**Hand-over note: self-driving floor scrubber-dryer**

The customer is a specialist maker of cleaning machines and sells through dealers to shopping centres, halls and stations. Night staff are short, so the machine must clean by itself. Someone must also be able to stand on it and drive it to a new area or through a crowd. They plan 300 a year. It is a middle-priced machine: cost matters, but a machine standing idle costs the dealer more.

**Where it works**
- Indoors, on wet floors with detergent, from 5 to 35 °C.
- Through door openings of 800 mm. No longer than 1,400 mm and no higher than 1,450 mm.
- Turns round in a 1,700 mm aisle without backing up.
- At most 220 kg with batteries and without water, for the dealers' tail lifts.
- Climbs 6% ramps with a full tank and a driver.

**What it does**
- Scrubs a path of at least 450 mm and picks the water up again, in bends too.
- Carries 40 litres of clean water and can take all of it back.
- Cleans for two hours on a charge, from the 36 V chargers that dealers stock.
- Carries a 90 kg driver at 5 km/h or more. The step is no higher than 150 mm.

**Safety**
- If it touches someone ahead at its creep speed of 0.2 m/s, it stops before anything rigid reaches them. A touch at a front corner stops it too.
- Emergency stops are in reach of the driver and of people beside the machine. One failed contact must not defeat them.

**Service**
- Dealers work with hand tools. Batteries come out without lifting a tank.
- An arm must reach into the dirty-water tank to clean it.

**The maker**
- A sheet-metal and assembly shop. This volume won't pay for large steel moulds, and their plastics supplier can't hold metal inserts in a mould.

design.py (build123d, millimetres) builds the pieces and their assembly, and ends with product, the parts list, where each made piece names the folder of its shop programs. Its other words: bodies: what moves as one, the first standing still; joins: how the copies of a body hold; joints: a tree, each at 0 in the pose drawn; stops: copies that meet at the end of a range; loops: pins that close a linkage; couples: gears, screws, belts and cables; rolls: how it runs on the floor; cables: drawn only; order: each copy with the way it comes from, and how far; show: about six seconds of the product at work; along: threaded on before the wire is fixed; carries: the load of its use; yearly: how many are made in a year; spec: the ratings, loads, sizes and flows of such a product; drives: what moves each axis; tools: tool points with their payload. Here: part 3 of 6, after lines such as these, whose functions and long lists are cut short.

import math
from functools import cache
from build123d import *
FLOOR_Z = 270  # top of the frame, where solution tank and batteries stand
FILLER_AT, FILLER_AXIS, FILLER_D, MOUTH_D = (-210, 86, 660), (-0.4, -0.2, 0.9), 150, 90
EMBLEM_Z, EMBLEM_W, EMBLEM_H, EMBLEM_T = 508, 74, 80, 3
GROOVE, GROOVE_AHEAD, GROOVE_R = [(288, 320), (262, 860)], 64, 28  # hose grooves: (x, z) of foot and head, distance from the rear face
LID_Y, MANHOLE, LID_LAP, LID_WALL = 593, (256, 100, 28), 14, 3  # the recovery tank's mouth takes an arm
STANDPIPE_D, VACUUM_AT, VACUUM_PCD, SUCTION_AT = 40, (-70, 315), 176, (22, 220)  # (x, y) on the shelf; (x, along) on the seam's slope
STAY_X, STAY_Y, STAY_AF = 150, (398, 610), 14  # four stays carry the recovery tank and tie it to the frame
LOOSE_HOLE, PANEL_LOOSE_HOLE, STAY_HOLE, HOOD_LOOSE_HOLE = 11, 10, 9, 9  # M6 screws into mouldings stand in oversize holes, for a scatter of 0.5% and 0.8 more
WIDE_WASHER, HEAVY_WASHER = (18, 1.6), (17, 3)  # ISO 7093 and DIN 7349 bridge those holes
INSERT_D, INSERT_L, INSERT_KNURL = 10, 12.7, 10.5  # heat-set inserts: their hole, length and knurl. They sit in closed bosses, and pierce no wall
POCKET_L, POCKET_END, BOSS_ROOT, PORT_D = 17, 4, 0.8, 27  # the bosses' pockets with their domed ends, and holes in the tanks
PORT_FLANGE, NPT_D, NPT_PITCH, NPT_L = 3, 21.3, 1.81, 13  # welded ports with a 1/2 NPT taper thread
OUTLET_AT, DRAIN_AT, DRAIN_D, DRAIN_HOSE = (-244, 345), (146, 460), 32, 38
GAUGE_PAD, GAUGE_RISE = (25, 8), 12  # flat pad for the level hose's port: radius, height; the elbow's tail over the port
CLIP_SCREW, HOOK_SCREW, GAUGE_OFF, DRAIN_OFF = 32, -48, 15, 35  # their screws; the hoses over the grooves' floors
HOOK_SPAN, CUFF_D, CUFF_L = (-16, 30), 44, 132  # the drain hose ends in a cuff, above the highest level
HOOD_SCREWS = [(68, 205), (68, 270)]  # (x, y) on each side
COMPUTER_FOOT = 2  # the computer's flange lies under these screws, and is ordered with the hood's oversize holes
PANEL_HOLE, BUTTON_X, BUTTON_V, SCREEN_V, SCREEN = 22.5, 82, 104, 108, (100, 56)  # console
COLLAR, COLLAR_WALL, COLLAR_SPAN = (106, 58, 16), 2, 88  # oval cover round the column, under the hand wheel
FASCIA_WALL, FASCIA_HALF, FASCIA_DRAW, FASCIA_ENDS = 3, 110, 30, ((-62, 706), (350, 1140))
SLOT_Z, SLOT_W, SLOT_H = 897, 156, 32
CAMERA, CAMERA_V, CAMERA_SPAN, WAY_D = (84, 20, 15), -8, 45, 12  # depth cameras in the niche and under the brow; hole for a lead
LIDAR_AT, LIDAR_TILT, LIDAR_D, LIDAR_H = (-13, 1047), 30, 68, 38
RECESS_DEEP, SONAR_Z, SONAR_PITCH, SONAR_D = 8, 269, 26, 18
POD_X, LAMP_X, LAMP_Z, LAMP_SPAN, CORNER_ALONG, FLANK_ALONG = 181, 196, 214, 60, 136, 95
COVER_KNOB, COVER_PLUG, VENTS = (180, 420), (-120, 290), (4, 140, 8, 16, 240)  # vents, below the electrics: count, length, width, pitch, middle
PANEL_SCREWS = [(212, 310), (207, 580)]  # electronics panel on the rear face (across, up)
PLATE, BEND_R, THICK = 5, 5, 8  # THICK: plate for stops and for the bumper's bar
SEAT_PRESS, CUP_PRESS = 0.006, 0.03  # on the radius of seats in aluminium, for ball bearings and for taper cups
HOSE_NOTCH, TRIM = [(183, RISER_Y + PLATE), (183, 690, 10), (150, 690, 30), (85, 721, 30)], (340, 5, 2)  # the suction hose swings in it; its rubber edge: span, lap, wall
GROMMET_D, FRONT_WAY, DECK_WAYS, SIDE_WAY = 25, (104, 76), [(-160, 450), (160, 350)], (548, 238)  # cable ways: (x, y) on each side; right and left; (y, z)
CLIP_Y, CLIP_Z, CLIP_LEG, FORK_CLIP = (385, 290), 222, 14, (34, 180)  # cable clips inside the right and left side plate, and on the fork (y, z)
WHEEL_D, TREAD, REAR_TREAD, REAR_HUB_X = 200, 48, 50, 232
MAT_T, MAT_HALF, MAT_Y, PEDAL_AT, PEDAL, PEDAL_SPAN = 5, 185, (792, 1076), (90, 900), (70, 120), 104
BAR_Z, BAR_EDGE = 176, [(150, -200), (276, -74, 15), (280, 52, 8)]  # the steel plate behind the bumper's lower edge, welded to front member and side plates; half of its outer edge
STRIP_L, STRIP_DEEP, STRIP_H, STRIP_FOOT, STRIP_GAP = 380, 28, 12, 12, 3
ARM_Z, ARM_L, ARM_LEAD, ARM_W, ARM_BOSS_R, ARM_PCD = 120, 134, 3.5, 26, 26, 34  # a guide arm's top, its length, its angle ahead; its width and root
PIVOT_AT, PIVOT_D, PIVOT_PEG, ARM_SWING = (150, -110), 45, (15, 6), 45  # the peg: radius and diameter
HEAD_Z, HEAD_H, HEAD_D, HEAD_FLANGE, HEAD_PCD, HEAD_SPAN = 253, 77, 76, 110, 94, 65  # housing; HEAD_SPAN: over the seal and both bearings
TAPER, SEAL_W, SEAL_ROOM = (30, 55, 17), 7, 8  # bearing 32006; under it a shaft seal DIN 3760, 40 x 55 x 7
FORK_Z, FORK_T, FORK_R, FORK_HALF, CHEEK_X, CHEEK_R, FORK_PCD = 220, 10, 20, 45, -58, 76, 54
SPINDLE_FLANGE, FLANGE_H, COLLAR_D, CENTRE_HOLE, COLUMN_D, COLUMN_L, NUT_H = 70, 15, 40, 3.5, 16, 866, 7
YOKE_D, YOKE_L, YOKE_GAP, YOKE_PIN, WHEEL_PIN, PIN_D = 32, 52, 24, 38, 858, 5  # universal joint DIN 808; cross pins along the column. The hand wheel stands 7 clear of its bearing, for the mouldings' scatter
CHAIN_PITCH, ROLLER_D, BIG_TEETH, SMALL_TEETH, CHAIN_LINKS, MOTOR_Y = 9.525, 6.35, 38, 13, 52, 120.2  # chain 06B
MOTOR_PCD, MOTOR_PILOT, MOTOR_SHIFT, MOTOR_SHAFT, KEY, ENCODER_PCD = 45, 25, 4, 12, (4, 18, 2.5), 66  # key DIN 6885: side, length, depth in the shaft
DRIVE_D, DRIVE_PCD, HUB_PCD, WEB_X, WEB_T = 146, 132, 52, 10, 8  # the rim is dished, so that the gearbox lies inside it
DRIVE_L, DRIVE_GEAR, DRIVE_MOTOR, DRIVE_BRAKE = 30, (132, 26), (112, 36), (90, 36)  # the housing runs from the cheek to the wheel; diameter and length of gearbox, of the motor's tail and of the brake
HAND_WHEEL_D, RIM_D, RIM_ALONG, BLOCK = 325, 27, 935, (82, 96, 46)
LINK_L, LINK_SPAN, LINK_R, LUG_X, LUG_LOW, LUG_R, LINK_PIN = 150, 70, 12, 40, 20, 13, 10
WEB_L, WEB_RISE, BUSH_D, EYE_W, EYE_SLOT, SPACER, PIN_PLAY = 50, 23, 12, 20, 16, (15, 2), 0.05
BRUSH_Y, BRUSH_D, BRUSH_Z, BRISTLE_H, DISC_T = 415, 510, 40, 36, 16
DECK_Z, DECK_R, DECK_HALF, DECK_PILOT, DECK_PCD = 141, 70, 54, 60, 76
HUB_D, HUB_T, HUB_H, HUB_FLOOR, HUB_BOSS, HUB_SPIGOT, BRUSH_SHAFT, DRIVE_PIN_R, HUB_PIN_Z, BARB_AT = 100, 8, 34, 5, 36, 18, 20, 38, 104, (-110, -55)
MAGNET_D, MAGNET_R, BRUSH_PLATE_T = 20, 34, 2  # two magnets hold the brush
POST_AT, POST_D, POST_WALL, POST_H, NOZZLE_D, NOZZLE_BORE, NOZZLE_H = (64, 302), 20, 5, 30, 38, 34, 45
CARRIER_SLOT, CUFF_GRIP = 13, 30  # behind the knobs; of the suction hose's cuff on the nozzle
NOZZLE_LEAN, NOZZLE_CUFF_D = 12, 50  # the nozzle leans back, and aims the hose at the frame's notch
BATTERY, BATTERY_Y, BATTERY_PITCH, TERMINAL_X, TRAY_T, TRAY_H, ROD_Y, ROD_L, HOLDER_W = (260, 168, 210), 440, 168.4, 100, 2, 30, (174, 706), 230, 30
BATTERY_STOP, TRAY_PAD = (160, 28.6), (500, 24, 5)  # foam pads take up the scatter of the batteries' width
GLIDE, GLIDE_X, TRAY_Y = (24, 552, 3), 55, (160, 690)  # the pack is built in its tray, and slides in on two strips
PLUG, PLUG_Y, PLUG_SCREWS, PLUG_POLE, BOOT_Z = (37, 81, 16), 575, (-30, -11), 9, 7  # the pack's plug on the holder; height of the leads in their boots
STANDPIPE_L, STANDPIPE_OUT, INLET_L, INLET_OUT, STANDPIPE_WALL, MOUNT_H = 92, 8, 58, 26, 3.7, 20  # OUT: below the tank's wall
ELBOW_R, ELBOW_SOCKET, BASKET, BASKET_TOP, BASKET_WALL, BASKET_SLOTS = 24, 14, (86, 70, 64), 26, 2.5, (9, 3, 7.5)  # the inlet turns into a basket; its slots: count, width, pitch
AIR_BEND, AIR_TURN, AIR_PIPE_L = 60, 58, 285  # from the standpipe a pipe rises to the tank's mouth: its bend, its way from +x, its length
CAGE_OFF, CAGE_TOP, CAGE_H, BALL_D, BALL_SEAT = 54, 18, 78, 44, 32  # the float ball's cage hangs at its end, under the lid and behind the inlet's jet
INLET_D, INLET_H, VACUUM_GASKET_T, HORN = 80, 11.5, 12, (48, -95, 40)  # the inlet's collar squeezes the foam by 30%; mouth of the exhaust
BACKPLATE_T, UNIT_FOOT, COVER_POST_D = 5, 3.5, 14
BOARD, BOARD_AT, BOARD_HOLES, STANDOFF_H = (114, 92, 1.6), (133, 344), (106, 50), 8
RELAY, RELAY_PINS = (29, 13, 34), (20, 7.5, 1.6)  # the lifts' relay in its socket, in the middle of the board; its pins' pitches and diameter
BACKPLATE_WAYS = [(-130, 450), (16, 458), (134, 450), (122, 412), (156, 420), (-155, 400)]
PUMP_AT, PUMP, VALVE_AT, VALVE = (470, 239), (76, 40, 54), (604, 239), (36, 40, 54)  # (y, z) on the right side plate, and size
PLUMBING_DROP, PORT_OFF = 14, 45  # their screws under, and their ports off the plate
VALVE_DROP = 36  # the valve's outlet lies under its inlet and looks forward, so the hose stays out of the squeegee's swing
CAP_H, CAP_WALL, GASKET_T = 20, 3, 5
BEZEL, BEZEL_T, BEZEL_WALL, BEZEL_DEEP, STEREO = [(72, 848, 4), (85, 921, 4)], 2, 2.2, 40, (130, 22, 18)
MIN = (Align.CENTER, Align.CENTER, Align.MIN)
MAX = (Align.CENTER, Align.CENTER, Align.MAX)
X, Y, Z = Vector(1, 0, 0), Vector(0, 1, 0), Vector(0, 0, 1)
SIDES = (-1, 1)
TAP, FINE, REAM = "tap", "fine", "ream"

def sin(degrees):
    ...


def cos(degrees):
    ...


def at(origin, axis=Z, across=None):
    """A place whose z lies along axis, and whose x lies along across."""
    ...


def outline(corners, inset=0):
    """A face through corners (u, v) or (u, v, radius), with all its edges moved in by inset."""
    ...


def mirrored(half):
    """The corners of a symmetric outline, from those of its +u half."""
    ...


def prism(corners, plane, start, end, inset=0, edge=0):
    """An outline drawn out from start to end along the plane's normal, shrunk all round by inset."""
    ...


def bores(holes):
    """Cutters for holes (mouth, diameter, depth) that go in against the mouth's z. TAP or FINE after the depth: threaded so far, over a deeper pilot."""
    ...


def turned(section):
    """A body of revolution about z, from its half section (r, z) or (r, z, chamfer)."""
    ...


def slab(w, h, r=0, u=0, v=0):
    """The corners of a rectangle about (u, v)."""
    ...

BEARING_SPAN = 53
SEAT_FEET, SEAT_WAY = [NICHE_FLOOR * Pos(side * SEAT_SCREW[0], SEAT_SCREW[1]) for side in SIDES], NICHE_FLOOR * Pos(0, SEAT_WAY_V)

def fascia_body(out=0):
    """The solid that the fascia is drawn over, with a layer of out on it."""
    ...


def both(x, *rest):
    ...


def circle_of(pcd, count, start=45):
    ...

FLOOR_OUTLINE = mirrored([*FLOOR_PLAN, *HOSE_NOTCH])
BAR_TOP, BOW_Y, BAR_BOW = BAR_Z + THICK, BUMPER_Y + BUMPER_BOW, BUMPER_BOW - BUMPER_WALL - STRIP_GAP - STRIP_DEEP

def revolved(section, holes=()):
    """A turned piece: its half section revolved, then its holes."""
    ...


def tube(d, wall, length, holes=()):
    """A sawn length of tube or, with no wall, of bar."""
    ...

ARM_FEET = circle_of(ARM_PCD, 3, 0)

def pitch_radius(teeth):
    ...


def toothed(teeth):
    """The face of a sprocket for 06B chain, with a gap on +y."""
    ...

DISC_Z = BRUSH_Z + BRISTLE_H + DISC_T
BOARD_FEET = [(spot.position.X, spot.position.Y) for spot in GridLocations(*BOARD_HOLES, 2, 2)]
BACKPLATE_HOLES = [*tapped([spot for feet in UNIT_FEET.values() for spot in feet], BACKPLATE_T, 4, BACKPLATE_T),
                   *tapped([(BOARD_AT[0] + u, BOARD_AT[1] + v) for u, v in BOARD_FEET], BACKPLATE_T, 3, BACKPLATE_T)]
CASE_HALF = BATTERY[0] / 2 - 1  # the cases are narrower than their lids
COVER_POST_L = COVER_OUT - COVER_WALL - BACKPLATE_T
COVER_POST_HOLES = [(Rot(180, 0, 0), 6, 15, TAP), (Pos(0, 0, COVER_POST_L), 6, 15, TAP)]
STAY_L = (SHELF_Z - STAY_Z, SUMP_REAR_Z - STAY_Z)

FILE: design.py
def make_battery_stop():
    """It is pushed against the batteries in its slot, and clamped by a nut on the rod."""
    with BuildPart() as stop:
        with BuildSketch():
            RectangleRounded(*BATTERY_STOP, 4)
            with GridLocations(GLIDE_X, 1, 3, 1):
                SlotCenterToCenter(4, 8.5, 90, mode=Mode.SUBTRACT)
        extrude(amount=THICK)
    return stop.part


def stay_holes(length):
    return [(Rot(180, 0, 0), 6, 15, TAP), (Pos(0, 0, length), 6, 15, TAP)]


def make_stay(length=STAY_L[0]):
    with BuildPart() as stay:
        with BuildSketch():
            RegularPolygon(STAY_AF / 2, 6, major_radius=False)
        extrude(amount=length)
        add(bores(stay_holes(length)), mode=Mode.SUBTRACT)
    return stay.part


def make_standpipe():
    return tube(STANDPIPE_D, STANDPIPE_WALL, STANDPIPE_L)


def make_air_pipe():
    return tube(STANDPIPE_D, STANDPIPE_WALL, AIR_PIPE_L)


def make_inlet_pipe():
    return tube(STANDPIPE_D, STANDPIPE_WALL, INLET_L)


def make_debris_basket():
    """Its spigot is clamped in the inlet's elbow. The jet breaks on its plain far wall, and the water falls through the slots."""
    (long, wide, high), (count, slot, pitch), neck = BASKET, BASKET_SLOTS, ELBOW_SOCKET + 2
    middle, floor = -neck - long / 2, BASKET_TOP - high
    with BuildPart() as basket:
        with BuildSketch(Plane.XY.offset(floor)):
            add(outline(slab(long, wide, 8, middle)))
        extrude(amount=high)
        with BuildSketch(Plane.YZ):
            Circle(STANDPIPE_D / 2)
        extrude(amount=-neck)
        chamfer(basket.edges().group_by(Axis.X)[-1], 0.8)
        with BuildSketch(Plane.XY.offset(floor + BASKET_WALL)):
            add(outline(slab(long, wide, 8, middle), BASKET_WALL))
        extrude(amount=high, mode=Mode.SUBTRACT)
        add(bores([(at((0, 0, 0), X), STANDPIPE_D - 2 * STANDPIPE_WALL, neck + BASKET_WALL + 1)]), mode=Mode.SUBTRACT)
        with Locations((middle, 0, floor)), GridLocations(pitch, 1, count, 1):
            Box(slot, wide, 0.7 * high, align=MIN, mode=Mode.SUBTRACT)
    return basket.part


def make_vacuum_gasket():
    return tube(INLET_D, (INLET_D - STANDPIPE_D) / 2, VACUUM_GASKET_T)


def round_mouth(grow):
    """The outline of the recovery tank's mouth, moved out by grow."""
    return outline(slab(*MANHOLE), -grow)


def make_lid_gasket():
    with BuildPart() as gasket:
        with BuildSketch():
            add(round_mouth(LID_LAP))
            add(round_mouth(0), mode=Mode.SUBTRACT)
        extrude(amount=GASKET_T)
    return gasket.part


def make_tank_lid():
    """A tray with a grip in it, and a skirt that finds the mouth."""
    rim, skirt = 12, 12
    with BuildPart() as lid:
        extrude(round_mouth(LID_LAP), rim, taper=1)
        extrude(round_mouth(LID_LAP - LID_WALL).moved(Pos(0, 0, rim)), LID_WALL - rim, taper=1, mode=Mode.SUBTRACT)
        extrude(round_mouth(-0.6), -skirt, taper=1)
        extrude(round_mouth(-2.6).moved(Pos(0, 0, -skirt)), skirt, taper=1, mode=Mode.SUBTRACT)
        with BuildSketch(Plane.XY.offset(LID_WALL)):
            SlotOverall(MANHOLE[0] / 2, LID_WALL - 0.4)
        extrude(amount=CAP_H - 2, taper=1)
    return lid.part


def make_back_plate():
    (foot, low), (head, high) = PANEL_SCREWS
    with BuildPart() as plate:
        with BuildSketch():
            add(outline(mirrored([(foot + 11, low - 12, 8), (head + 11, high + 12, 8)])))
            with Locations(*(spot for screw in PANEL_SCREWS for spot in both(*screw))):
                Circle(PANEL_LOOSE_HOLE / 2, mode=Mode.SUBTRACT)
            with Locations(*both(*COVER_KNOB)):
                Circle(3.3, mode=Mode.SUBTRACT)
            with Locations(*BACKPLATE_WAYS):
                Circle(GROMMET_D / 2, mode=Mode.SUBTRACT)
        extrude(amount=BACKPLATE_T)
        add(bores(BACKPLATE_HOLES), mode=Mode.SUBTRACT)
    return plate.part


def make_cover_post():
    return tube(COVER_POST_D, 0, COVER_POST_L, COVER_POST_HOLES)


def make_control_board():
    with BuildPart() as board:
        with BuildSketch():
            Rectangle(*BOARD[:2])
            with GridLocations(*RELAY_PINS[:2], 2, 2):
                Circle(RELAY_PINS[2] / 2, mode=Mode.SUBTRACT)
            with Locations(*BOARD_FEET):
                Circle(1.6, mode=Mode.SUBTRACT)
        extrude(amount=BOARD[2])
    return board.part

# ---------------------------------------------------------------- small fittings of the skin

LIDAR = Plane((0, *LIDAR_AT), x_dir=X, z_dir=(0, -sin(LIDAR_TILT), cos(LIDAR_TILT)))
LIDAR_FEET = [Pos(side * 25, 0) for side in SIDES]
STEREO_FEET = [Pos(side * 40, 0) for side in SIDES]


CAP_R, CAP_PLUG = FILLER_D / 2 - 1.5, MOUTH_D / 2 - 0.3
CAP_TOP = [(CAP_R, 0), (CAP_R - 0.7, CAP_H, 9), (CAP_R - 19, CAP_H, 6), (CAP_R - 25, CAP_WALL, 2), (0, CAP_WALL)]  # half sections, from the rim in
CAP_UNDER = [(CAP_R - CAP_WALL, 0), (CAP_R - CAP_WALL - 0.6, CAP_H - CAP_WALL, 6), (CAP_R - 16.9, CAP_H - CAP_WALL, 3), (CAP_R - 22.9, 0, 3),
             (CAP_PLUG, 0), (CAP_PLUG - 0.4, -12, 0.5), (CAP_PLUG - 2, -12, 0.5), (CAP_PLUG - 2.4, 0), (0, 0)]


def make_cap():
    """Closes the filler."""
    with BuildPart() as cap:
        with BuildSketch(Plane.XZ):
            add(outline([*CAP_TOP, *CAP_UNDER[::-1]]))
        revolve(axis=Axis.Z)
        with BuildSketch(Plane.XY.offset(CAP_WALL)):  # grip
            SlotOverall(FILLER_D - 66, CAP_WALL)
        extrude(amount=CAP_H - 6, taper=1.5)
    return cap.part


def groove_foot(low, high, screw, wide=22, thick=5):
    """A strip that lies on a hose groove's floor, with its screw hole."""
    with BuildPart() as foot:
        with BuildSketch(Plane.XZ.offset(-high)):
            with Locations((0, GROOVE_R)):
                Circle(GROOVE_R)
            Rectangle(wide, 2 * thick, mode=Mode.INTERSECT)
        extrude(amount=high - low)
        add(bores([(Pos(0, screw, 5), 6.6, 6), (Pos(0, screw, 9), 13, 4)]), mode=Mode.SUBTRACT)
    return foot.part


def make_hose_clip():
    with BuildPart() as clip:
        add(groove_foot(-20, CLIP_SCREW + 10, CLIP_SCREW))
        with BuildSketch(Plane.XZ.offset(-20)):
            with Locations((0, GAUGE_OFF)):
                Circle(12)
                Circle(8.2, mode=Mode.SUBTRACT)
            with Locations((0, GAUGE_OFF + 12)):
                Rectangle(12, 16, mode=Mode.SUBTRACT)  # the hose snaps in here
        extrude(amount=40)
    return clip.part


def make_drain_hook():
    """A clip, open to the rear, in which the drain hose hangs by its cuff; and a loop outside it."""
    (low, high), bore = HOOK_SPAN, CUFF_D / 2 + 0.2
    with BuildPart() as hook:
        add(groove_foot(HOOK_SCREW - 10, high, HOOK_SCREW, 30, 10))
        with BuildSketch(Plane.YZ):
            add(outline([(low, DRAIN_OFF), (low, 60, 30), (8, 96, 12), (high, 96, 12), (high, DRAIN_OFF)]))
            add(outline([(-6, 58, 3), (12, 87, 4), (21, 87, 4), (21, 58, 3)]), mode=Mode.SUBTRACT)
        extrude(amount=5, both=True)
        with BuildSketch(Plane.XZ.offset(-high)), Locations((0, DRAIN_OFF)):
            Circle(bore + 4)
        extrude(amount=high - low)
        with BuildSketch(Plane.XZ.offset(-high)), Locations((0, DRAIN_OFF)):
            Circle(bore)
            Rectangle(CUFF_D, DRAIN_HOSE, align=(Align.MIN, Align.CENTER))  # the hose passes here
        extrude(amount=high - low, mode=Mode.SUBTRACT)
    return hook.part


def make_column_collar():
    """A cover over the column's bearing and its screws; it stands on two posts."""
    long, wide, high = COLLAR
    with BuildPart() as collar:
        with BuildSketch(Plane.XY.offset(0.3)):
            SlotOverall(long, wide)
        extrude(amount=high - 0.3)
        fillet(collar.edges().group_by(Axis.Z)[-1], 2 * COLLAR_WALL)
        with BuildSketch():
            SlotOverall(long - 2 * COLLAR_WALL, wide - 2 * COLLAR_WALL)
        extrude(amount=high - COLLAR_WALL, mode=Mode.SUBTRACT)
        with Locations(*both(COLLAR_SPAN / 2, 0, 0)):
            Cylinder(6, high - 1, align=MIN)
        add(bores([(Pos(0, 0, high), 31, COLLAR_WALL), *((Pos(x, 0, high), d, deep) for x, in both(COLLAR_SPAN / 2) for d, deep in ((8.4, high - FASCIA_WALL), (4.5, high)))]), mode=Mode.SUBTRACT)
    return collar.part


def make_emblem_plate():
    with BuildPart() as plate:
        with BuildSketch():
            RectangleRounded(EMBLEM_W, EMBLEM_H, 3)
        extrude(amount=EMBLEM_T)
    return plate.part


def bezel_well(inset, deep):
    """The well behind the bezel's plate, with its draft."""
    with BuildPart() as well:
        with BuildSketch(Plane.XY.offset(BEZEL_T)):
            RectangleRounded(SLOT_W - 0.4 - 2 * inset, SLOT_H - 0.4 - 2 * inset, 4.5 - inset)
        extrude(amount=-deep - BEZEL_T, taper=1)
    return well.part


def make_slot_bezel():
    """The brow's dark face, and the well in which the stereo camera sits."""
    with BuildPart() as bezel:
        with BuildSketch():
            add(outline(mirrored([(x, z - SLOT_Z, r) for x, z, r in BEZEL])))
        extrude(amount=BEZEL_T)
        add(bezel_well(0, BEZEL_DEEP))
        add(bezel_well(BEZEL_WALL, BEZEL_DEEP - 3), mode=Mode.SUBTRACT)
        add(bores([(Pos(0, 0, 3 - BEZEL_DEEP) * spot, d, 4) for spot, d in ((Pos(0, 0), WAY_D), *((foot, 3.4) for foot in STEREO_FEET))]), mode=Mode.SUBTRACT)
    return bezel.part


def make_lidar_seat():
    """A hollow wedge on the fascia, in the lidar's coordinates."""
    feet = [Location(LIDAR).inverse() * foot * Rot(180, 0, 0) for foot in SEAT_FEET]
    with BuildPart() as seat:
        Cylinder(LIDAR_D / 2 - 1, 70, align=MAX)
        with Locations((0, 0, -5)):
            Cylinder(LIDAR_D / 2 - 3.5, 70, align=MAX, mode=Mode.SUBTRACT)
        add(LIDAR.to_local_coords(fascia_body(FASCIA_WALL + 0.4)), mode=Mode.SUBTRACT)
        with BuildPart():
            with Locations(*feet):  # it stands on two screw bosses
                Cylinder(4.5, 60, align=MAX)
            Cylinder(LIDAR_D / 2 - 1, 70, align=MAX, mode=Mode.INTERSECT)
        add(bores([(Pos(0, 0), WAY_D, 6), *((foot, 3.4, 6) for foot in LIDAR_FEET), *((foot, 3.4, 12) for foot in feet)]), mode=Mode.SUBTRACT)
    return seat.part


# ---------------------------------------------------------------- standard parts

HEADS = {"ISO4762": {4: (7, 4, 3), 5: (8.5, 5, 4), 6: (10, 6, 5), 8: (13, 8, 6)}, "ISO7380": {3: (5.7, 1.65, 2), 4: (7.6, 2.2, 2.5), 5: (9.5, 2.75, 3), 6: (10.5, 3.3, 4)},
         "TAPPING": {4.2: (8, 3.5, 2.5)}}  # across, high, key
SCREWS = {"Tank screw": ("ISO4762", 6, 16), "Stay screw": ("ISO4762", 6, 16), "Hood screw": ("ISO4762", 6, 20), "Back plate screw": ("ISO7380", 6, 16), "Post screw": ("ISO7380", 6, 12),
          "Clip screw": ("ISO7380", 6, 16), "Bearing screw": ("ISO7380", 6, 16), "Vacuum screw": ("ISO4762", 6, 10), "Arm screw": ("ISO7380", 5, 16), "Can screw": ("ISO7380", 4, 16),
          "Tip axle": ("ISO4762", 8, 60), "Axle screw": ("ISO4762", 8, 16), "Mount screw": ("ISO4762", 6, 16), "Pedal screw": ("ISO7380", 5, 8), "Head screw": ("ISO4762", 8, 16),
          "Fork screw": ("ISO4762", 8, 30), "Drive screw": ("ISO4762", 6, 20), "Wheel screw": ("ISO4762", 8, 20), "Motor screw": ("ISO4762", 5, 12), "Encoder screw": ("ISO4762", 4, 12),
          "Drive lug": ("ISO4762", 6, 8), "Deck screw": ("ISO4762", 6, 45), "Shroud screw": ("ISO7380", 5, 10), "Strap screw": ("ISO7380", 5, 16), "Plumbing screw": ("ISO4762", 4, 8), "Unit screw": ("ISO4762", 4, 8),
          "Board screw": ("ISO7380", 3, 6), "Lamp screw": ("ISO7380", 3, 8), "Camera screw": ("ISO7380", 3, 8), "Stereo screw": ("ISO7380", 3, 8), "Lidar screw": ("ISO7380", 3, 10),
          "Guard screw": ("ISO7380", 4, 6), "Cable screw": ("ISO7380", 4, 6), "Fascia screw": ("ISO7380", 4, 8), "Collar screw": ("ISO7380", 4, 8), "Screen screw": ("ISO7380", 4, 16), "Seat screw": ("TAPPING", 4.2, 13),
          "Pivot screw": ("ISO4762", 8, 60), "Swing screw": ("ISO7380", 4, 12), "Tension screw": ("ISO4762", 6, 12), "Pack screw": ("ISO4762", 8, 20), "Plug screw": ("ISO7380", 3, 20), "Flap screw": ("ISO7380", 5, 12)}  # standard, diameter, length


def hexagon(across, low, high):
    with BuildPart() as bar:
        with BuildSketch(Plane.XY.offset(low)):
            RegularPolygon(across / 2, 6, major_radius=False)
        extrude(amount=high - low)
    return bar.part


def rod(d, low, high, bore=0):
    return turned([(bore / 2, low), (d / 2, low), (d / 2, high), (bore / 2, high)])


def blind(spots, d, depth):
    """Tapped holes of a bought part."""
    return [(spot, d, depth) for spot in spots]


def bought(solids, cutters=()):
    """A bought part's outside: some solids, less some others."""
    with BuildPart() as part:
        for solid in solids:
            add(solid)
        if cutters:
            add(list(cutters), mode=Mode.SUBTRACT)
    return part.part


@cache
def make_screw(standard, d, length):
    across, high, key = HEADS[standard][d]
    crown = [(across / 2, high, 0.1 * d)] if standard == "ISO4762" else [(across / 2, 0.3 * high), (0.42 * across, 0.72 * high), (0.28 * across, high)]
    return bought([turned([(0, -length), (d / 2, -length, 0.12 * d), (d / 2, 0), (across / 2, 0), *crown, (0, high)])], [hexagon(key, 0.4 * high, high)])


def make_dowel(d, length):
    return revolved([(0, 0), (d / 2, 0, d / 10), (d / 2, length, d / 10), (0, length)])


def make_spring_pin(d, length):
    return revolved([(0.3 * d, -length / 2), (d / 2, -length / 2, d / 10), (d / 2, length / 2, d / 10), (0.3 * d, length / 2)])


def make_wide_washer():
    return rod(WIDE_WASHER[0], 0, WIDE_WASHER[1], 6.4)


def make_heavy_washer():
    return rod(HEAVY_WASHER[0], 0, HEAVY_WASHER[1], 6.4)


def make_set_screw():
    return bought([turned([(0, -6), (2.5, -6, 0.6), (2.5, 0), (0, 0)])], [hexagon(2.5, -2.3, 0)])


def make_nut(d, across, high):
    return bought([hexagon(across, 0, high)], [rod(d, 0, high)])


def make_nyloc(d, across, metal, high):
    return bought([hexagon(across, 0, metal), turned([(0, metal), (0.47 * across, metal), (0.47 * across, high, 0.07 * across), (0, high)])], [rod(d, 0, high)])


def make_key():
    side, length, deep = KEY
    return bought([prism(slab(side, length, side / 2 - 0.01, 0, PLATE + 6), Plane.YZ, MOTOR_SHAFT / 2 - deep, MOTOR_SHAFT / 2 - deep + side)])


def make_cable_clip(d):
    """It lies on z = 0, with the cable along y and the screw on +x."""
    along = at((0, -6, d / 2 + 1.5), Y)
    return bought([rod(d + 3, 0, 12).moved(along), prism(slab(CLIP_LEG + 6, 12, 0, CLIP_LEG / 2 + 3), Plane.XY, 0, 1.5)], [rod(d, 0, 12).moved(along), *bores([(Pos(CLIP_LEG, 0, 1.5), 4.5, 1.5)])])


def make_hose_clamp(d, tail):
    """It is drawn with the ring of hose that it squeezes onto the tail."""
    return bought([rod(d + 1.4, -4.5, 4.5), Pos(d / 2 + 3.5, 0) * Box(6, 12, 9)], [rod(tail, -5, 5)])


def make_lock_nut():
    return bought([rod(45, 0, NUT_H, TAPER[0])], [Pos(22.5 * cos(a), 22.5 * sin(a)) * Rot(0, 0, a) * Box(4, 5, 3 * NUT_H) for a in range(0, 360, 90)])


def make_gland():
    return bought([hexagon(19, 0, 3.5), turned([(0, -8), (8, -8), (8, 0), (7.6, 0), (7.6, 5.5), (10.6, 5.5), (10.6, 19), (10, 20.1), (7.6, 25), (0, 25)])], [rod(10.2, -8, 25)])


def make_shaft_seal():
    """With its dust lip; the grease lies above it."""
    r, out = COLLAR_D / 2, TAPER[1] / 2
    return revolved([(out, 0, 0.5), (out, SEAL_W, 0.5), (out - 2, SEAL_W), (out - 2, 2), (r + 2.2, 2), (r + 2.2, 6.6), (r + 1.6, 6.6), (r, 5), (r + 1.4, 2), (r, 0.7), (r, 0.3), (r + 1.5, 0)])


def make_edge_trim():
    span, lap, wall = TRIM
    with BuildPart() as trim:
        add(prism(FLOOR_OUTLINE, Plane.XY, 0, PLATE, -wall))
        add(prism(slab(span, 100, 0, 0, HOSE_NOTCH[1][1]), Plane.XY, -wall, PLATE + wall), mode=Mode.INTERSECT)
        add([prism(FLOOR_OUTLINE, Plane.XY, 0, PLATE), prism(FLOOR_OUTLINE, Plane.XY, -2 * lap, PLATE + 2 * lap, lap)], mode=Mode.SUBTRACT)
    return trim.part


def make_glide():
    """Its origin is the screw at its rear end."""
    wide, long, thick = GLIDE
    return bought([prism(slab(wide, long, 0, 0, 9 - long / 2), Plane.XY, 0, thick)], [rod(9, 0, thick)])


def make_circlip():
    return bought([rod(14, 0, 1, 9.6)], [Pos(0, -6) * Box(2.4, 6, 3)])


def make_star_knob(across, d, length):
    hub, high = across / 4 + 4, 0.65 * across
    scallops = [spot * rod(0.3 * across, 0, high) for spot in PolarLocations(0.55 * across, 7)]
    return bought([turned([(0, -length), (d / 2, -length, 0.7), (d / 2, 0), (hub / 2, 0), (hub / 2, high / 2), (across / 2, high / 2, 1.5), (across / 2, high, 2.5), (0, high)])], scallops)


def make_shoulder_screw():
    return bought([turned([(0, -13), (4, -13, 0.8), (4, 0), (5, 0), (5, 20), (8, 20), (8, 27, 0.8), (0, 27)])], [hexagon(5, 23, 27)])


def make_inner_ring(bore, shoulder, width):
    return revolved([(bore / 2, 0, 0.5), (shoulder / 2, 0), (shoulder / 2, width), (bore / 2, width, 0.5)])


def make_outer_ring(shoulder, across, width):
    """With its balls and seals."""
    inner, race = shoulder / 2 + 0.04, (shoulder + 2 * across) / 6 - 0.4
    return revolved([(inner, 0.5), (race, 0.5), (race, 0), (across / 2, 0, 0.5), (across / 2, width, 0.5), (race, width), (race, width - 0.5), (inner, width - 0.5)])


def make_taper_cone():
    return revolved([(TAPER[0] / 2, 0, 0.8), (21, 0), (21, 2), (25.6, 2), (22, TAPER[2] - 1), (18, TAPER[2]), (TAPER[0] / 2, TAPER[2])])


def make_taper_cup():
    return revolved([(25.13, 4), (TAPER[1] / 2, 4), (TAPER[1] / 2, TAPER[2], 0.8), (21.79, TAPER[2])])


def make_link_bush():
    return revolved([(5.01, 0), (9, 0), (9, 1), (BUSH_D / 2, 1), (BUSH_D / 2, 1 + PLATE, 0.3), (5.01, 1 + PLATE)])


def make_grommet(sheet, hole=GROMMET_D):
    r = hole / 2
    return revolved([(r - 3, -2, 1), (r + 1.2, -2, 1), (r + 1.2, 0), (r, 0), (r, sheet), (r + 3, sheet), (r + 3, sheet + 2, 1), (r - 3, sheet + 2, 1)])


def make_insert():
    """Drawn at the size of its hole: the knurl melts its way into the boss"""
    return revolved([(3, -INSERT_L), (INSERT_D / 2, -INSERT_L, 0.8), (INSERT_D / 2, 0), (3, 0)])


def make_standoff():
    return bought([hexagon(5.5, 0, STANDOFF_H), rod(3, -5, 0)], [rod(3, STANDOFF_H - 6, STANDOFF_H)])


def make_rubber_mount(high=MOUNT_H, stud=10):
    return bought([rod(20, 0, high), rod(6, -stud, 0)], [rod(6, high - 8, high)])


# ---------------------------------------------------------------- bought units: running gear

FLIP = Rot(180, 0, 0)
DRIVE_FACE, GEAR_END = WEB_X - CHEEK_X, DRIVE_L + DRIVE_GEAR[1]  # of the wheel drive's flange and gearbox, from the cheek
DRIVE_TAPS = blind([spot * FLIP for spot in circle_of(DRIVE_PCD, 4)], 6, 14)
FLANGE_TAPS = blind([Pos(0, 0, DRIVE_FACE) * spot for spot in circle_of(HUB_PCD, 4)], 8, 14)
MOTOR_TAPS = blind([spot * FLIP for spot in circle_of(MOTOR_PCD, 4)], 5, 10)
BRUSH_MOTOR_TAPS = blind([spot * FLIP for spot in circle_of(DECK_PCD, 4)], 6, 12)
SPROCKET_Z = FORK_Z + FLANGE_H
SET_SCREW = at((MOTOR_SHAFT / 2 - KEY[2] + KEY[0] + 6, 0, 14), X)  # on the pinion; it bears on the key
PINION_TAPS = blind([SET_SCREW], 5, 6)
ROTOR_SCREW = at((COLUMN_D / 2 + 6, 0, 22.5), X)
ROTOR_TAPS = blind([ROTOR_SCREW * Pos(0, 0, -1)], 5, 6)


def make_wheel_drive():
    gear, motor, brake = (size[0] / 2 for size in (DRIVE_GEAR, DRIVE_MOTOR, DRIVE_BRAKE))
    tail, end = -DRIVE_MOTOR[1], -DRIVE_MOTOR[1] - DRIVE_BRAKE[1]
    return bought([turned([(0, end), (brake, end, 4), (brake, tail), (motor, tail, 2), (motor, 0), (DRIVE_D / 2, 0, 1), (DRIVE_D / 2, DRIVE_L, 2), (gear, DRIVE_L), (gear, GEAR_END, 2),
                           (35.05, GEAR_END), (35.05, GEAR_END - 10), (20.05, GEAR_END - 10), (20.05, GEAR_END - 22), (0, GEAR_END - 22)])], bores(DRIVE_TAPS))


def make_drive_flange():
    stub, back = GEAR_END - 21.8, GEAR_END - 9.8
    return bought([turned([(0, stub), (20, stub), (20, back), (35, back), (35, DRIVE_FACE, 0.5), (15, DRIVE_FACE), (15, DRIVE_FACE + 6, 1), (0, DRIVE_FACE + 6)])], bores(FLANGE_TAPS))


def make_tyre(rim, width):
    with BuildPart() as tyre:
        with BuildSketch(Plane.XZ):
            add(outline([(rim / 2, -width / 2), (WHEEL_D / 2, -width / 2, 7), (WHEEL_D / 2, width / 2, 7), (rim / 2, width / 2)]))
        revolve(axis=Axis.Z)
    return tyre.part


def make_front_rim():
    half, face = TREAD / 2, WEB_X + WEB_T
    return bought([turned([(15.03, WEB_X, 0.5), (72, WEB_X), (74, -half), (80, -half), (80, half), (74, half), (72, face), (15.03, face)])],
                  bores([(Pos(0, 0, face) * spot, 8.5, WEB_T) for spot in circle_of(HUB_PCD, 4)]))


def make_rear_rim():
    half = REAR_TREAD / 2
    side = [(20.5, half - 14), (23.5 - SEAT_PRESS, half - 14), (23.5 - SEAT_PRESS, half, 0.5), (31, half), (33, 4), (66, 4), (69, half), (75, half)]
    return bought([turned([*side, *((r, -z, *rest) for r, z, *rest in side[::-1])])], [spot * rod(22, -5, 5) for spot in PolarLocations(50, 6)])


def make_roller(across, width, bore, hub=0):
    """A plastic wheel; hub: how far its boss stands out at each side."""
    side = [(bore / 2, width / 2 + hub), (bore / 2 + 5, width / 2 + hub), (bore / 2 + 6, width / 2 - 3), (0.34 * across, width / 2 - 3), (0.36 * across, width / 2), (across / 2, width / 2, min(width / 3, across / 10))]
    with BuildPart() as roller:
        with BuildSketch(Plane.XZ):
            add(outline([*side, *((r, -z, *rest) for r, z, *rest in side[::-1])]))
        revolve(axis=Axis.Z)
    return roller.part


PIVOT_H, PIVOT_SEAM, PIVOT_SEAT, PIVOT_LUG = BAR_Z - ARM_Z, 44, 3, (15.5, 5)  # its screw's seat; radius and diameter of the lug that ends its travel
PIVOT_TAPS = blind([foot * FLIP for foot in ARM_FEET], 5, 10)


def make_pivot_base():
    """The fixed part of a guide arm's rotary spring."""
    seam = PIVOT_SEAM + 0.3
    core = turned([(4.2, PIVOT_SEAT), (10.5, PIVOT_SEAT), (10.5, 6), (9, 6), (9, seam), (PIVOT_D / 2, seam), (PIVOT_D / 2, PIVOT_H, 1), (4.2, PIVOT_H)])
    return bought([core, Pos(PIVOT_LUG[0], 0) * rod(PIVOT_LUG[1], seam - 5, seam), Pos(PIVOT_PEG[0], 0) * rod(PIVOT_PEG[1], PIVOT_H, PIVOT_H + 6)])


def make_pivot_body():
    with BuildPart() as body:
        add(turned([(10.6, 0), (PIVOT_D / 2, 0, 1), (PIVOT_D / 2, PIVOT_SEAM, 0.5), (9.05, PIVOT_SEAM), (9.05, 6.05), (10.6, 6.05)]))
        with BuildSketch(Plane.XY.offset(PIVOT_SEAM)):
            SlotArc(Edge.make_circle(PIVOT_LUG[0], start_angle=-ARM_SWING, end_angle=ARM_SWING), PIVOT_LUG[1] + 0.1)
        extrude(amount=-6, mode=Mode.SUBTRACT)
        add(bores(PIVOT_TAPS), mode=Mode.SUBTRACT)
    return body.part


def make_steering_motor():
    return bought([turned([(MOTOR_SHAFT / 2 + 0.03, -4), (MOTOR_PILOT / 2, -4, 0.5), (MOTOR_PILOT / 2, 0), (28, 0, 0.5), (28, 66), (27, 66), (27, 68), (28, 68), (28, 142, 2), (0, 142), (0, 15), (MOTOR_SHAFT / 2 + 0.03, 15)])],
                  bores(MOTOR_TAPS))


def make_motor_shaft():
    low = SPROCKET_Z - FLOOR_Z - PLATE
    return bought([rod(MOTOR_SHAFT, low, 14.8)], [Pos(0, 0, low) * make_key()])


def make_pinion():
    with BuildPart() as pinion:
        with BuildSketch():
            add(toothed(SMALL_TEETH))
        extrude(amount=PLATE)
        Cylinder(14, 22, align=MIN)
        add([rod(MOTOR_SHAFT + 0.02, 0, 22), prism(slab(KEY[0] + 0.6, KEY[0] + 0.02, 0, MOTOR_SHAFT / 2 - KEY[2] + KEY[0] / 2), Plane.XY, 0, 22), *bores(PINION_TAPS)], mode=Mode.SUBTRACT)
    return pinion.part


def make_chain():
    big, small = pitch_radius(BIG_TEETH), pitch_radius(SMALL_TEETH)
    lean = math.degrees(math.asin((big - small) / MOTOR_Y))
    wrap, run = BIG_TEETH * (90 + lean) / 360, MOTOR_Y * cos(lean) / CHAIN_PITCH  # in pitches

    def belt(grow):
        ends = [[Vector(side * (r + grow) * cos(lean), y + (r + grow) * sin(lean)) for side in SIDES] for r, y in ((big, 0), (small, MOTOR_Y))]
        arcs = [Edge.make_three_point_arc(pair[0], (0, y), pair[1]) for pair, y in zip(ends, (-big - grow, MOTOR_Y + small + grow))]
        return Face(Wire([*arcs, *(Edge.make_line(a, b) for a, b in zip(*ends))]))

    def roller(k):
        if k < wrap:
            return big * sin(360 * k / BIG_TEETH), -big * cos(360 * k / BIG_TEETH)
        if k < wrap + run:
            return big * cos(lean) - (k - wrap) * CHAIN_PITCH * sin(lean), big * sin(lean) + (k - wrap) * CHAIN_PITCH * cos(lean)
        angle = 360 * (CHAIN_LINKS / 2 - k) / SMALL_TEETH
        return small * sin(angle), MOTOR_Y + small * cos(angle)

    half = [roller(k) for k in range(CHAIN_LINKS // 2 + 1)]
    with BuildPart() as chain:
        with BuildSketch(Plane.XY.offset(-2.6), Plane.XY.offset(PLATE + 0.4)):
            add(belt(4.1))
            add(belt(-4.1), mode=Mode.SUBTRACT)
        extrude(amount=2.2)
        with BuildSketch(Plane.XY.offset(-0.4)):
            with Locations(*half, *((-x, y) for x, y in half[1:-1])):
                Circle(ROLLER_D / 2)
        extrude(amount=PLATE + 0.8)
    return chain.part


def make_encoder():
    return bought([turned([(13.05, 0), (HEAD_D / 2, 0), (HEAD_D / 2, 4), (27, 4), (27, 18, 1), (13.05, 18)])], bores([(Pos(0, 0, 4) * spot, 4.5, 4) for spot in circle_of(ENCODER_PCD, 3, 90)]))


def make_encoder_rotor():
    return bought([rod(26, 0, 27, COLUMN_D + 0.02)], bores(ROTOR_TAPS))


def make_yoke():
    ear = prism([(-6, -YOKE_GAP + 1), (6, -YOKE_GAP + 1), (6, 6, 6), (-6, 6, 6)], Plane.YZ, 10.2, 14.8)
    return bought([turned([(COLUMN_D / 2 + 0.01, -YOKE_L, 0.5), (YOKE_D / 2, -YOKE_L, 1), (YOKE_D / 2, 2 - YOKE_GAP), (0, 2 - YOKE_GAP), (0, -YOKE_GAP), (COLUMN_D / 2 + 0.01, -YOKE_GAP)]), ear, ear.mirror(Plane.YZ)],
                  bores([(at((16, 0, 0), X), 7.04, 32), (at((0, 16, -YOKE_PIN), Y), PIN_D, 32)]))


def make_cross():
    arm = turned([(0, -14.8), (3.5, -14.8), (3.5, -10.1), (5, -10.1), (5, 10.1), (3.5, 10.1), (3.5, 14.8), (0, 14.8)])
    return bought([Solid.make_box(12, 12, 12, Plane((-6, -6, -6))), arm.moved(at((0, 0, 0), X)), arm.moved(at((0, 0, 0), Y))])


def make_column_bearing():
    return bought([prism(slab(BEARING_SPAN + 19, 30, 14), Plane.XY, 0, 6), rod(30, 0, 17)], [rod(COLUMN_D + 0.08, 0, 17), *bores([(Pos(x, 0, 6), 6.6, 6) for x, in both(BEARING_SPAN / 2)])])


def make_hand_wheel():
    reach, top, boss = (HAND_WHEEL_D - RIM_D) / 2, -22, WHEEL_PIN - RIM_ALONG
    with BuildPart() as wheel:
        Torus(reach, RIM_D / 2)
        for side in SIDES:
            for way in SIDES:
                root, tip = Vector(side * 30, way * 18, top - 24), Vector(side * reach * cos(25), way * reach * sin(25), -1)
                for point, size in ((root, (30, 20, 7)), (tip, (19, 13, 5))):
                    with BuildSketch(Plane(point, x_dir=Z.cross(tip - root), z_dir=tip - root)):
                        RectangleRounded(*size)
                loft()
        add(prism(slab(*BLOCK[:2], 14), Plane.XY, top - BLOCK[2], top, 0, 8))
        add(rod(YOKE_D, boss - 8, top - 10))
        add([rod(COLUMN_D + 0.02, boss - 8, YOKE_GAP + COLUMN_L - RIM_ALONG + 1), *bores([(at((16, 0, boss), X), PIN_D, 32)])], mode=Mode.SUBTRACT)
    return wheel.part


# ---------------------------------------------------------------- bought units: cleaning

def eye(d=2 * LINK_PIN, slot=0):
    return prism(slab(d + slot, d, d / 2, -slot / 2), Plane.YZ, -EYE_W / 2, EYE_W / 2)


def make_actuator():
    """Its origin is the rear pin; it points along +y."""
    along = at((0, 0, 0), Y, X)
    return bought([eye(), prism(slab(EYE_W, 16), Plane.XZ, -13, 0), prism(slab(32, 58, 13, 0, -15), Plane.XZ, -42, -12), rod(26, 42, 122).moved(along), rod(28, 42, 85).moved(Pos(0, 0, -30) * along)],
                  [rod(16.08, 50, 122).moved(along), eye(LINK_PIN + 0.2)])


def make_actuator_rod():
    """Its eye is a slot: it only pulls, and what it has set down floats on the floor by its own weight."""
    return bought([eye(slot=EYE_SLOT), rod(16, -100, 0).moved(at((0, 0, 0), Y))], [eye(LINK_PIN + 0.2, EYE_SLOT)])


def make_pitch_link():
    """A turnbuckle, by which the squeegee is tilted until its blades bend evenly. Its origin is the front pin."""
    along, wide = at((0, 0, 0), Y, Z), PLATE + 1
    eyes = [at((0, y, 0), X) for y in (0, LINK_L)]
    nuts = [hexagon(13, *span).moved(along) for span in ((35, 39), (40, LINK_L - 40), (LINK_L - 39, LINK_L - 35))]
    return bought([*(rod(22, -wide / 2, wide / 2).moved(spot) for spot in eyes), prism(slab(LINK_L, 8, 0, LINK_L / 2), Plane.YZ, -wide / 2, wide / 2), rod(8, 22, LINK_L - 22).moved(along), *nuts],
                  [rod(LINK_PIN + 0.02, -wide, wide).moved(spot) for spot in eyes])


def make_brush_motor():
    bore = BRUSH_SHAFT / 2 + 0.03
    return bought([turned([(bore, -2.5), (DECK_PILOT / 2, -2.5, 0.5), (DECK_PILOT / 2, 0), (65, 0, 2), (65, 44, 2), (60, 44), (60, 112, 5), (0, 112), (0, 30), (bore, 30)]),
                   prism(slab(36, 30, 4, 0, 80), Plane.YZ, 50, 74)], bores(BRUSH_MOTOR_TAPS))


def make_brush_shaft():
    low = DISC_Z + HUB_FLOOR + 0.5 - DECK_Z - PLATE
    return bought([turned([(0, low), (BRUSH_SHAFT / 2, low, 0.5), (BRUSH_SHAFT / 2, 29.8), (0, 29.8)])], bores([(at((10, 0, HUB_PIN_Z - DECK_Z - PLATE), X), 6, BRUSH_SHAFT)]))


BRUSH_SOCKETS = [(spot, 11, 8) for spot in circle_of(2 * DRIVE_PIN_R, 6, 90)]


def make_brush():
    radius, low, feed = BRUSH_D / 2, -DISC_T - BRISTLE_H, math.hypot(*BARB_AT)
    trough = [(feed - 17, 0), (feed - 13, -8), (feed + 15, -8), (feed + 13, 0)]  # it catches the water, which leaves by the holes in its floor
    disc = turned([(HUB_SPIGOT / 2 + 0.2, -BRUSH_PLATE_T), (HUB_D / 2, -BRUSH_PLATE_T), (HUB_D / 2, 0), *trough, (radius - 10, 0, 3), (radius - 10, -DISC_T), (radius - 13, -DISC_T), (radius, low), (142, low),
                   (150, -DISC_T), (HUB_SPIGOT / 2 + 0.2, -DISC_T)])
    gaps = [spot * Pos(0, 0, low) * Box(140, 5, BRISTLE_H, align=MIN) for spot in PolarLocations(200, 48)]  # between the rows of tufts
    return bought([disc], [*gaps, *bores([*((spot, 24, DISC_T) for spot in PolarLocations(feed, 8)), *BRUSH_SOCKETS])])


def make_brush_plate():
    return bought([rod(HUB_D, -BRUSH_PLATE_T, 0, HUB_SPIGOT + 0.4)], bores(BRUSH_SOCKETS))


def barb(start, way, d=12, length=16):
    return turned([(0, -3), (d / 2, -3), (d / 2, length, 1), (0, length)]).moved(at(start, way))


def make_hose_tail(d, across, nipple, deep=9):
    return bought([rod(d, -deep, 0), hexagon(across, 0, 6), barb((0, 0, 6), Z, nipple, nipple + 8)], [rod(min(d, nipple) - 5, -deep, 50)])


def make_drain_cuff():
    """The hand pinches it shut while the cap is pulled and the hose is aimed."""
    r, seat = DRAIN_D / 2, HOOK_SPAN[1] - HOOK_SPAN[0] + 4
    return revolved([(DRAIN_HOSE / 2, 0), (CUFF_D / 2, 0, 1), (CUFF_D / 2, seat), (CUFF_D / 2 + 3, seat), (CUFF_D / 2 + 3, seat + 4, 1), (r + 3, seat + 4), (r + 3, CUFF_L), (r, CUFF_L), (r, 40), (DRAIN_HOSE / 2, 40)])


def make_nozzle_cuff():
    """It is screwed onto the suction hose's helix, and pushed over the nozzle, which stretches it."""
    bore, hose = NOZZLE_D / 2 - 1, NOZZLE_D / 2 + 3
    return revolved([(bore, -CUFF_GRIP, 1), (NOZZLE_CUFF_D / 2, -CUFF_GRIP, 1), (NOZZLE_CUFF_D / 2, 16, 1), (hose, 16), (hose, 0), (bore, 0)])


def make_drain_cap():
    r = DRAIN_D / 2
    return bought([turned([(0, -14), (r, -14, 1.5), (r, 0), (r + 4, 0), (r + 4, 4, 1), (0, 4)]), prism(slab(24, 10, 0, 0, 8), Plane.YZ, -1.5, 1.5)])


def elbow_mouth(angle):
    """Where the pipe that leaves an elbow begins; z runs along it."""
    way = Vector(-sin(angle), 0, cos(angle))
    return at(Vector(ELBOW_R * (cos(angle) - 1), 0, 2 + ELBOW_R * sin(angle)) + way * 2, way, Y)


def make_elbow(angle):
    """It stands on the pipe's top, and bends toward -x. At each end a hand nut clamps a rubber ring on the pipe; they are drawn with it."""
    r, bore = STANDPIPE_D / 2, STANDPIPE_D / 2 - 2.5
    socket = turned([(r, -ELBOW_SOCKET, 0.5), (r + 5, -ELBOW_SOCKET, 1), (r + 5, -4), (r + 3, -4), (r + 3, 2, 1), (bore, 2), (bore, 0), (r, 0)])
    with BuildPart() as elbow:
        with BuildSketch(Plane.XY.offset(2)):
            Circle(r)
            Circle(bore, mode=Mode.SUBTRACT)
        revolve(axis=Axis((-ELBOW_R, 0, 2), -Y), revolution_arc=angle)
        add([socket, socket.moved(elbow_mouth(angle) * FLIP)])
    return elbow.part


def make_gauge_elbow():
    return bought([rod(NPT_D, -NPT_L, 0), hexagon(22, 0, 5), rod(16, 0, GAUGE_RISE + 9), barb((0, 7, GAUGE_RISE), Y)], [rod(8, -NPT_L, GAUGE_RISE + 4), rod(8, 0, 30).moved(at((0, 0, GAUGE_RISE), Y))])


def make_port():
    return revolved([(NPT_D / 2, -NPT_L), (PORT_D / 2, -NPT_L, 1), (PORT_D / 2, 0), (16, 0), (16, PORT_FLANGE), (NPT_D / 2, PORT_FLANGE)])


STRAINER_OUT = FLOOR_Z - PORT_FLANGE - PUMP_AT[1]


def make_strainer():
    return bought([turned([(0, -NPT_L), (NPT_D / 2, -NPT_L), (NPT_D / 2, 0), (17, 0, 1), (17, 38), (15, 38), (15, 67, 5), (0, 67)]), barb((17, 0, STRAINER_OUT), X)],
                  [rod(8, -NPT_L, 57), rod(8, 0, 40).moved(at((0, 0, STRAINER_OUT), X))])

def make_plumbing(size, ports=SIDES):
    """The pump or the valve: a body on a foot, with a port at those ends."""
    width, high, deep = size
    return bought([prism(slab(width + 24, high, 4), Plane.XY, 0, 3), prism(slab(width, high, 8), Plane.XY, 0, deep, 0, 3), *(barb((side * width / 2, 0, PORT_OFF), X * side) for side in ports)],
                  [*(rod(8, 0, 70).moved(at((0, 0, PORT_OFF), X * side)) for side in ports), *bores([(Pos(x, PLUMBING_DROP, 3), 4.5, 3) for x, in both(width / 2 + 6)])])


VALVE_OUTLET = at((-7, VALVE_DROP, PORT_OFF), -X, Y)


def make_valve():
    """An angle valve: its outlet leaves downward, through an elbow tail."""
    down = at((0, 0, PORT_OFF), Y)
    return bought([make_plumbing(VALVE, SIDES[:1]), rod(16, 10, VALVE_DROP + 9).moved(down), barb(VALVE_OUTLET.position, -X)],
                  [rod(10, -5, VALVE_DROP + 5).moved(down), rod(8, -7, 30).moved(VALVE_OUTLET)])


def make_float_switch(long):
    return bought([hexagon(24, 0, 8), turned([(0, -long), (4, -long), (4, 8 - long), (8.5, 8 - long, 2), (8.5, 38 - long, 2), (4, 38 - long), (4, -NPT_L), (NPT_D / 2, -NPT_L), (NPT_D / 2, 0), (0, 0)])])


def make_air_filter():
    """A flat head that is clamped on the air pipe's end. The air comes in through the cage under it, whose mesh isn't drawn."""
    head, cage, slant = mirrored([(26, 8, 12), (26, CAGE_OFF + 26, 25)]), Pos(0, CAGE_OFF, CAGE_TOP), Rot(-AIR_BEND, 0, 0)
    rooms = [(head, Plane.XY, CAGE_TOP, CAGE_TOP + 16), (slab(52, 20, 6, 0, 18), Plane.XY, -16, CAGE_TOP + 8)]
    windows = [cage * spot * Pos(0, 0, -6) * Box(16, 22, CAGE_H - 12, align=MAX) for spot in PolarLocations(BALL_D / 2, 4, 45)]
    return bought([*(prism(*room) for room in rooms), slant * rod(STANDPIPE_D + 5, -12, 20), slant * Pos(STANDPIPE_D / 2 + 4, 0, -7) * Box(7, 12, 9), cage * rod(BALL_D + 6, -CAGE_H - 2, 0)],
                  [*(prism(*room, 2) for room in rooms), slant * rod(STANDPIPE_D, -12, 0), slant * rod(STANDPIPE_D - 6, 0, 18), cage * rod(BALL_SEAT, 0, 2), cage * rod(BALL_D + 1, -CAGE_H, 0), *windows])


def make_float_ball():
    with BuildPart() as ball:
        Sphere(BALL_D / 2)
    return ball.part


def make_vacuum_motor():
    ears = [spot * prism(slab(40, 22, 10, -9), Plane.XY, 0, 3) for spot in PolarLocations(VACUUM_PCD / 2, 3)]
    horn = at(HORN, Y)
    return bought([turned([(0, -INLET_H), (INLET_D / 2, -INLET_H), (INLET_D / 2, 0), (72.5, 0, 4), (72.5, 68, 4), (44, 72), (44, 140), (36, 142), (36, 155, 4), (0, 155)]), *ears, rod(STANDPIPE_D, 0, -HORN[1]).moved(horn)],
                  [rod(STANDPIPE_D, -INLET_H, 40), rod(33, 0, 10 - HORN[1]).moved(horn), rod(110, 22, 58), *bores([(Pos(0, 0, 3) * spot, 6.6, 3) for spot in PolarLocations(VACUUM_PCD / 2, 3)])])


# ---------------------------------------------------------------- bought units: electrics

def rear_taps(spots):
    return blind([spot * FLIP for spot in spots], 3, 5.6)


LAMP_TAPS, CAMERA_TAPS = rear_taps(Pos(x, 0) for x, in both(LAMP_SPAN / 2)), rear_taps(Pos(x, 0) for x, in both(CAMERA_SPAN / 2))
STEREO_TAPS, LIDAR_TAPS = rear_taps(STEREO_FEET), rear_taps(LIDAR_FEET)
HOOD_SPAN = (2 * HOOD_SCREWS[0][0], HOOD_SCREWS[1][1] - HOOD_SCREWS[0][1])


def make_battery():
    width, deep, high = BATTERY
    return bought([prism(slab(2 * CASE_HALF, deep - 2, 6), Plane.XY, 0, high - 12, 0, 3), prism(slab(width, deep, 7), Plane.XY, high - 22, high), *(Pos(x, 0) * rod(18, high, high + 9) for x, in both(TERMINAL_X))])


def make_terminal_boot():
    """It is stretched by 3% over a post and its lug; the lead leaves along +y."""
    spout = at((0, 0, BOOT_Z), Y)
    return bought([turned([(0, 0), (13, 0), (13, 16, 3), (0, 16)]), rod(13, 0, 26).moved(spout)], [rod(17.4, 0, 13), rod(9.2, 0, 26).moved(spout)])


def make_battery_plug():
    """Both halves, mated, as one."""
    wide, long, high = PLUG
    ways = [rod(9.2, 0, 14).moved(at((x, side * long / 2, high / 2), -Y * side)) for x, in both(PLUG_POLE) for side in SIDES]
    return bought([prism(slab(wide, long, 3), Plane.XY, 0, high)], [*ways, *bores([(Pos(0, y, high), 3.4, high) for y in PLUG_SCREWS])])


def make_contact_strip():
    """A hollow rubber profile, whose foot laps the bar; drawn solid."""
    heel, nose = BAR_BOW - STRIP_FOOT, BAR_BOW + STRIP_DEEP
    with BuildPart() as band:
        add(turned([(heel, THICK), (BAR_BOW, THICK), (BAR_BOW, 0), (nose, 0, 3), (nose, STRIP_H, 3), (heel, STRIP_H)]).moved(Pos(0, BOW_Y, BAR_Z)))
        Box(STRIP_L, 500, 500, mode=Mode.INTERSECT)
    return band.part


def make_unit(size):
    """A finned box on a foot, with a socket in each of its lower and upper sides."""
    width, high, deep = size
    fins = [Pos(x, 0, deep) * Box(4, high + 2, 10) for x in range(12 - width // 2, width // 2 - 8, 10)]
    sockets = [Pos(0, side * high / 2, deep / 2 - 2) * Box(width - 16, 8, 12) for side in SIDES]
    return bought([prism(slab(width + 20, high, 3), Plane.XY, 0, UNIT_FOOT), prism(slab(width, high, 3), Plane.XY, 0, deep)],
                  [*fins, *sockets, *bores([(Pos(x, 0, UNIT_FOOT), 4.5, UNIT_FOOT) for x, in both(width / 2 + 5)])])


def make_lift_relay():
    """With its socket, whose pins are pressed into the control board."""
    return bought([prism(slab(*RELAY[:2], 1), Plane.XY, 0, RELAY[2]), *(pin * rod(RELAY_PINS[2], -3, 1) for pin in GridLocations(*RELAY_PINS[:2], 2, 2))])


def make_computer():
    fins = [Pos(x, 0, 38) * Box(5, 100, 12) for x in range(-45, 46, 10)]
    return bought([prism(slab(HOOD_SPAN[0] + 16, 84, 4), Plane.XY, 0, COMPUTER_FOOT), prism(slab(112, 84, 4), Plane.XY, 0, 38)],
                  [*fins, *(Pos(0, side * 42, 16) * Box(92, 8, 14) for side in SIDES), *bores([(Pos(0, 0, COMPUTER_FOOT) * spot, HOOD_LOOSE_HOLE, COMPUTER_FOOT) for spot in GridLocations(*HOOD_SPAN, 2, 2)])])


def make_foot_switch():
    treadle = prism([(-43, 0), (43, 0), (43, 13, 4), (-43, 25, 4)], Plane.YZ, 2 - PEDAL[0] / 2, PEDAL[0] / 2 - 2)
    return bought([prism(slab(*PEDAL, 3), Plane.XY, 0, 3), treadle], bores([(Pos(0, y, 3), 5.5, 3) for y, in both(PEDAL_SPAN / 2)]))


def panel_part(head):
    """A head on the barrel for a 22 mm panel hole."""
    return turned([(0, -45), (10, -45), (10, -20), (11, -20), (11, 0), (15, 0), *head])


def make_stop_button():
    return bought([panel_part([(15, 10, 1), (9, 10), (9, 16), (20, 16, 1), (20, 25, 2), (12, 30), (0, 31)])])


def make_key_switch():
    return bought([panel_part([(15, 12, 2), (0, 12)]), prism([(-4, 12), (4, 12), (11, 20, 3), (11, 36, 6), (-11, 36, 6), (-11, 20, 3)], Plane.YZ, -1.5, 1.5)])


def make_direction_switch():
    return bought([panel_part([(15, 12, 2), (0, 12)]), prism([(-13, 11), (13, 11), (12, 26, 3), (-12, 26, 3)], Plane.YZ, -3.5, 3.5)])


def make_charge_socket():
    return bought([panel_part([(15, 5, 1), (9, 5), (9, -14), (0, -14)])])


def make_screen():
    return bought([prism(slab(SCREEN[0] + 14, SCREEN[1], 5), Plane.XY, 0, 10), rod(14, -8, 0)], [Pos(0, 0, 10) * Box(SCREEN[0] - 12, SCREEN[1] - 10, 2), *bores([(Pos(x, 0, 10), 4.5, 10) for x, in both(SCREEN[0] / 2 + 1)])])


def make_sonar():
    return revolved([(0, -24), (SONAR_D / 2 - 1, -24, 1), (SONAR_D / 2 - 1, -12), (SONAR_D / 2, -12), (SONAR_D / 2, 0), (11, 0), (11, 2.5, 0.6), (8, 2.5), (8, -1), (0, -1)])


def make_lamp():
    return bought([prism(mirrored([(48, -10, 3), (40, 10, 3)]), Plane.XY, 0, 7, 0, 1.5)], bores(LAMP_TAPS))


def make_camera(size, taps, lenses):
    return bought([prism(slab(*size[:2], 6), Plane.XY, 0, size[2])], [*bores(taps), *(Pos(x, 0) * rod(9, size[2] - 1.5, size[2]) for x in lenses)])
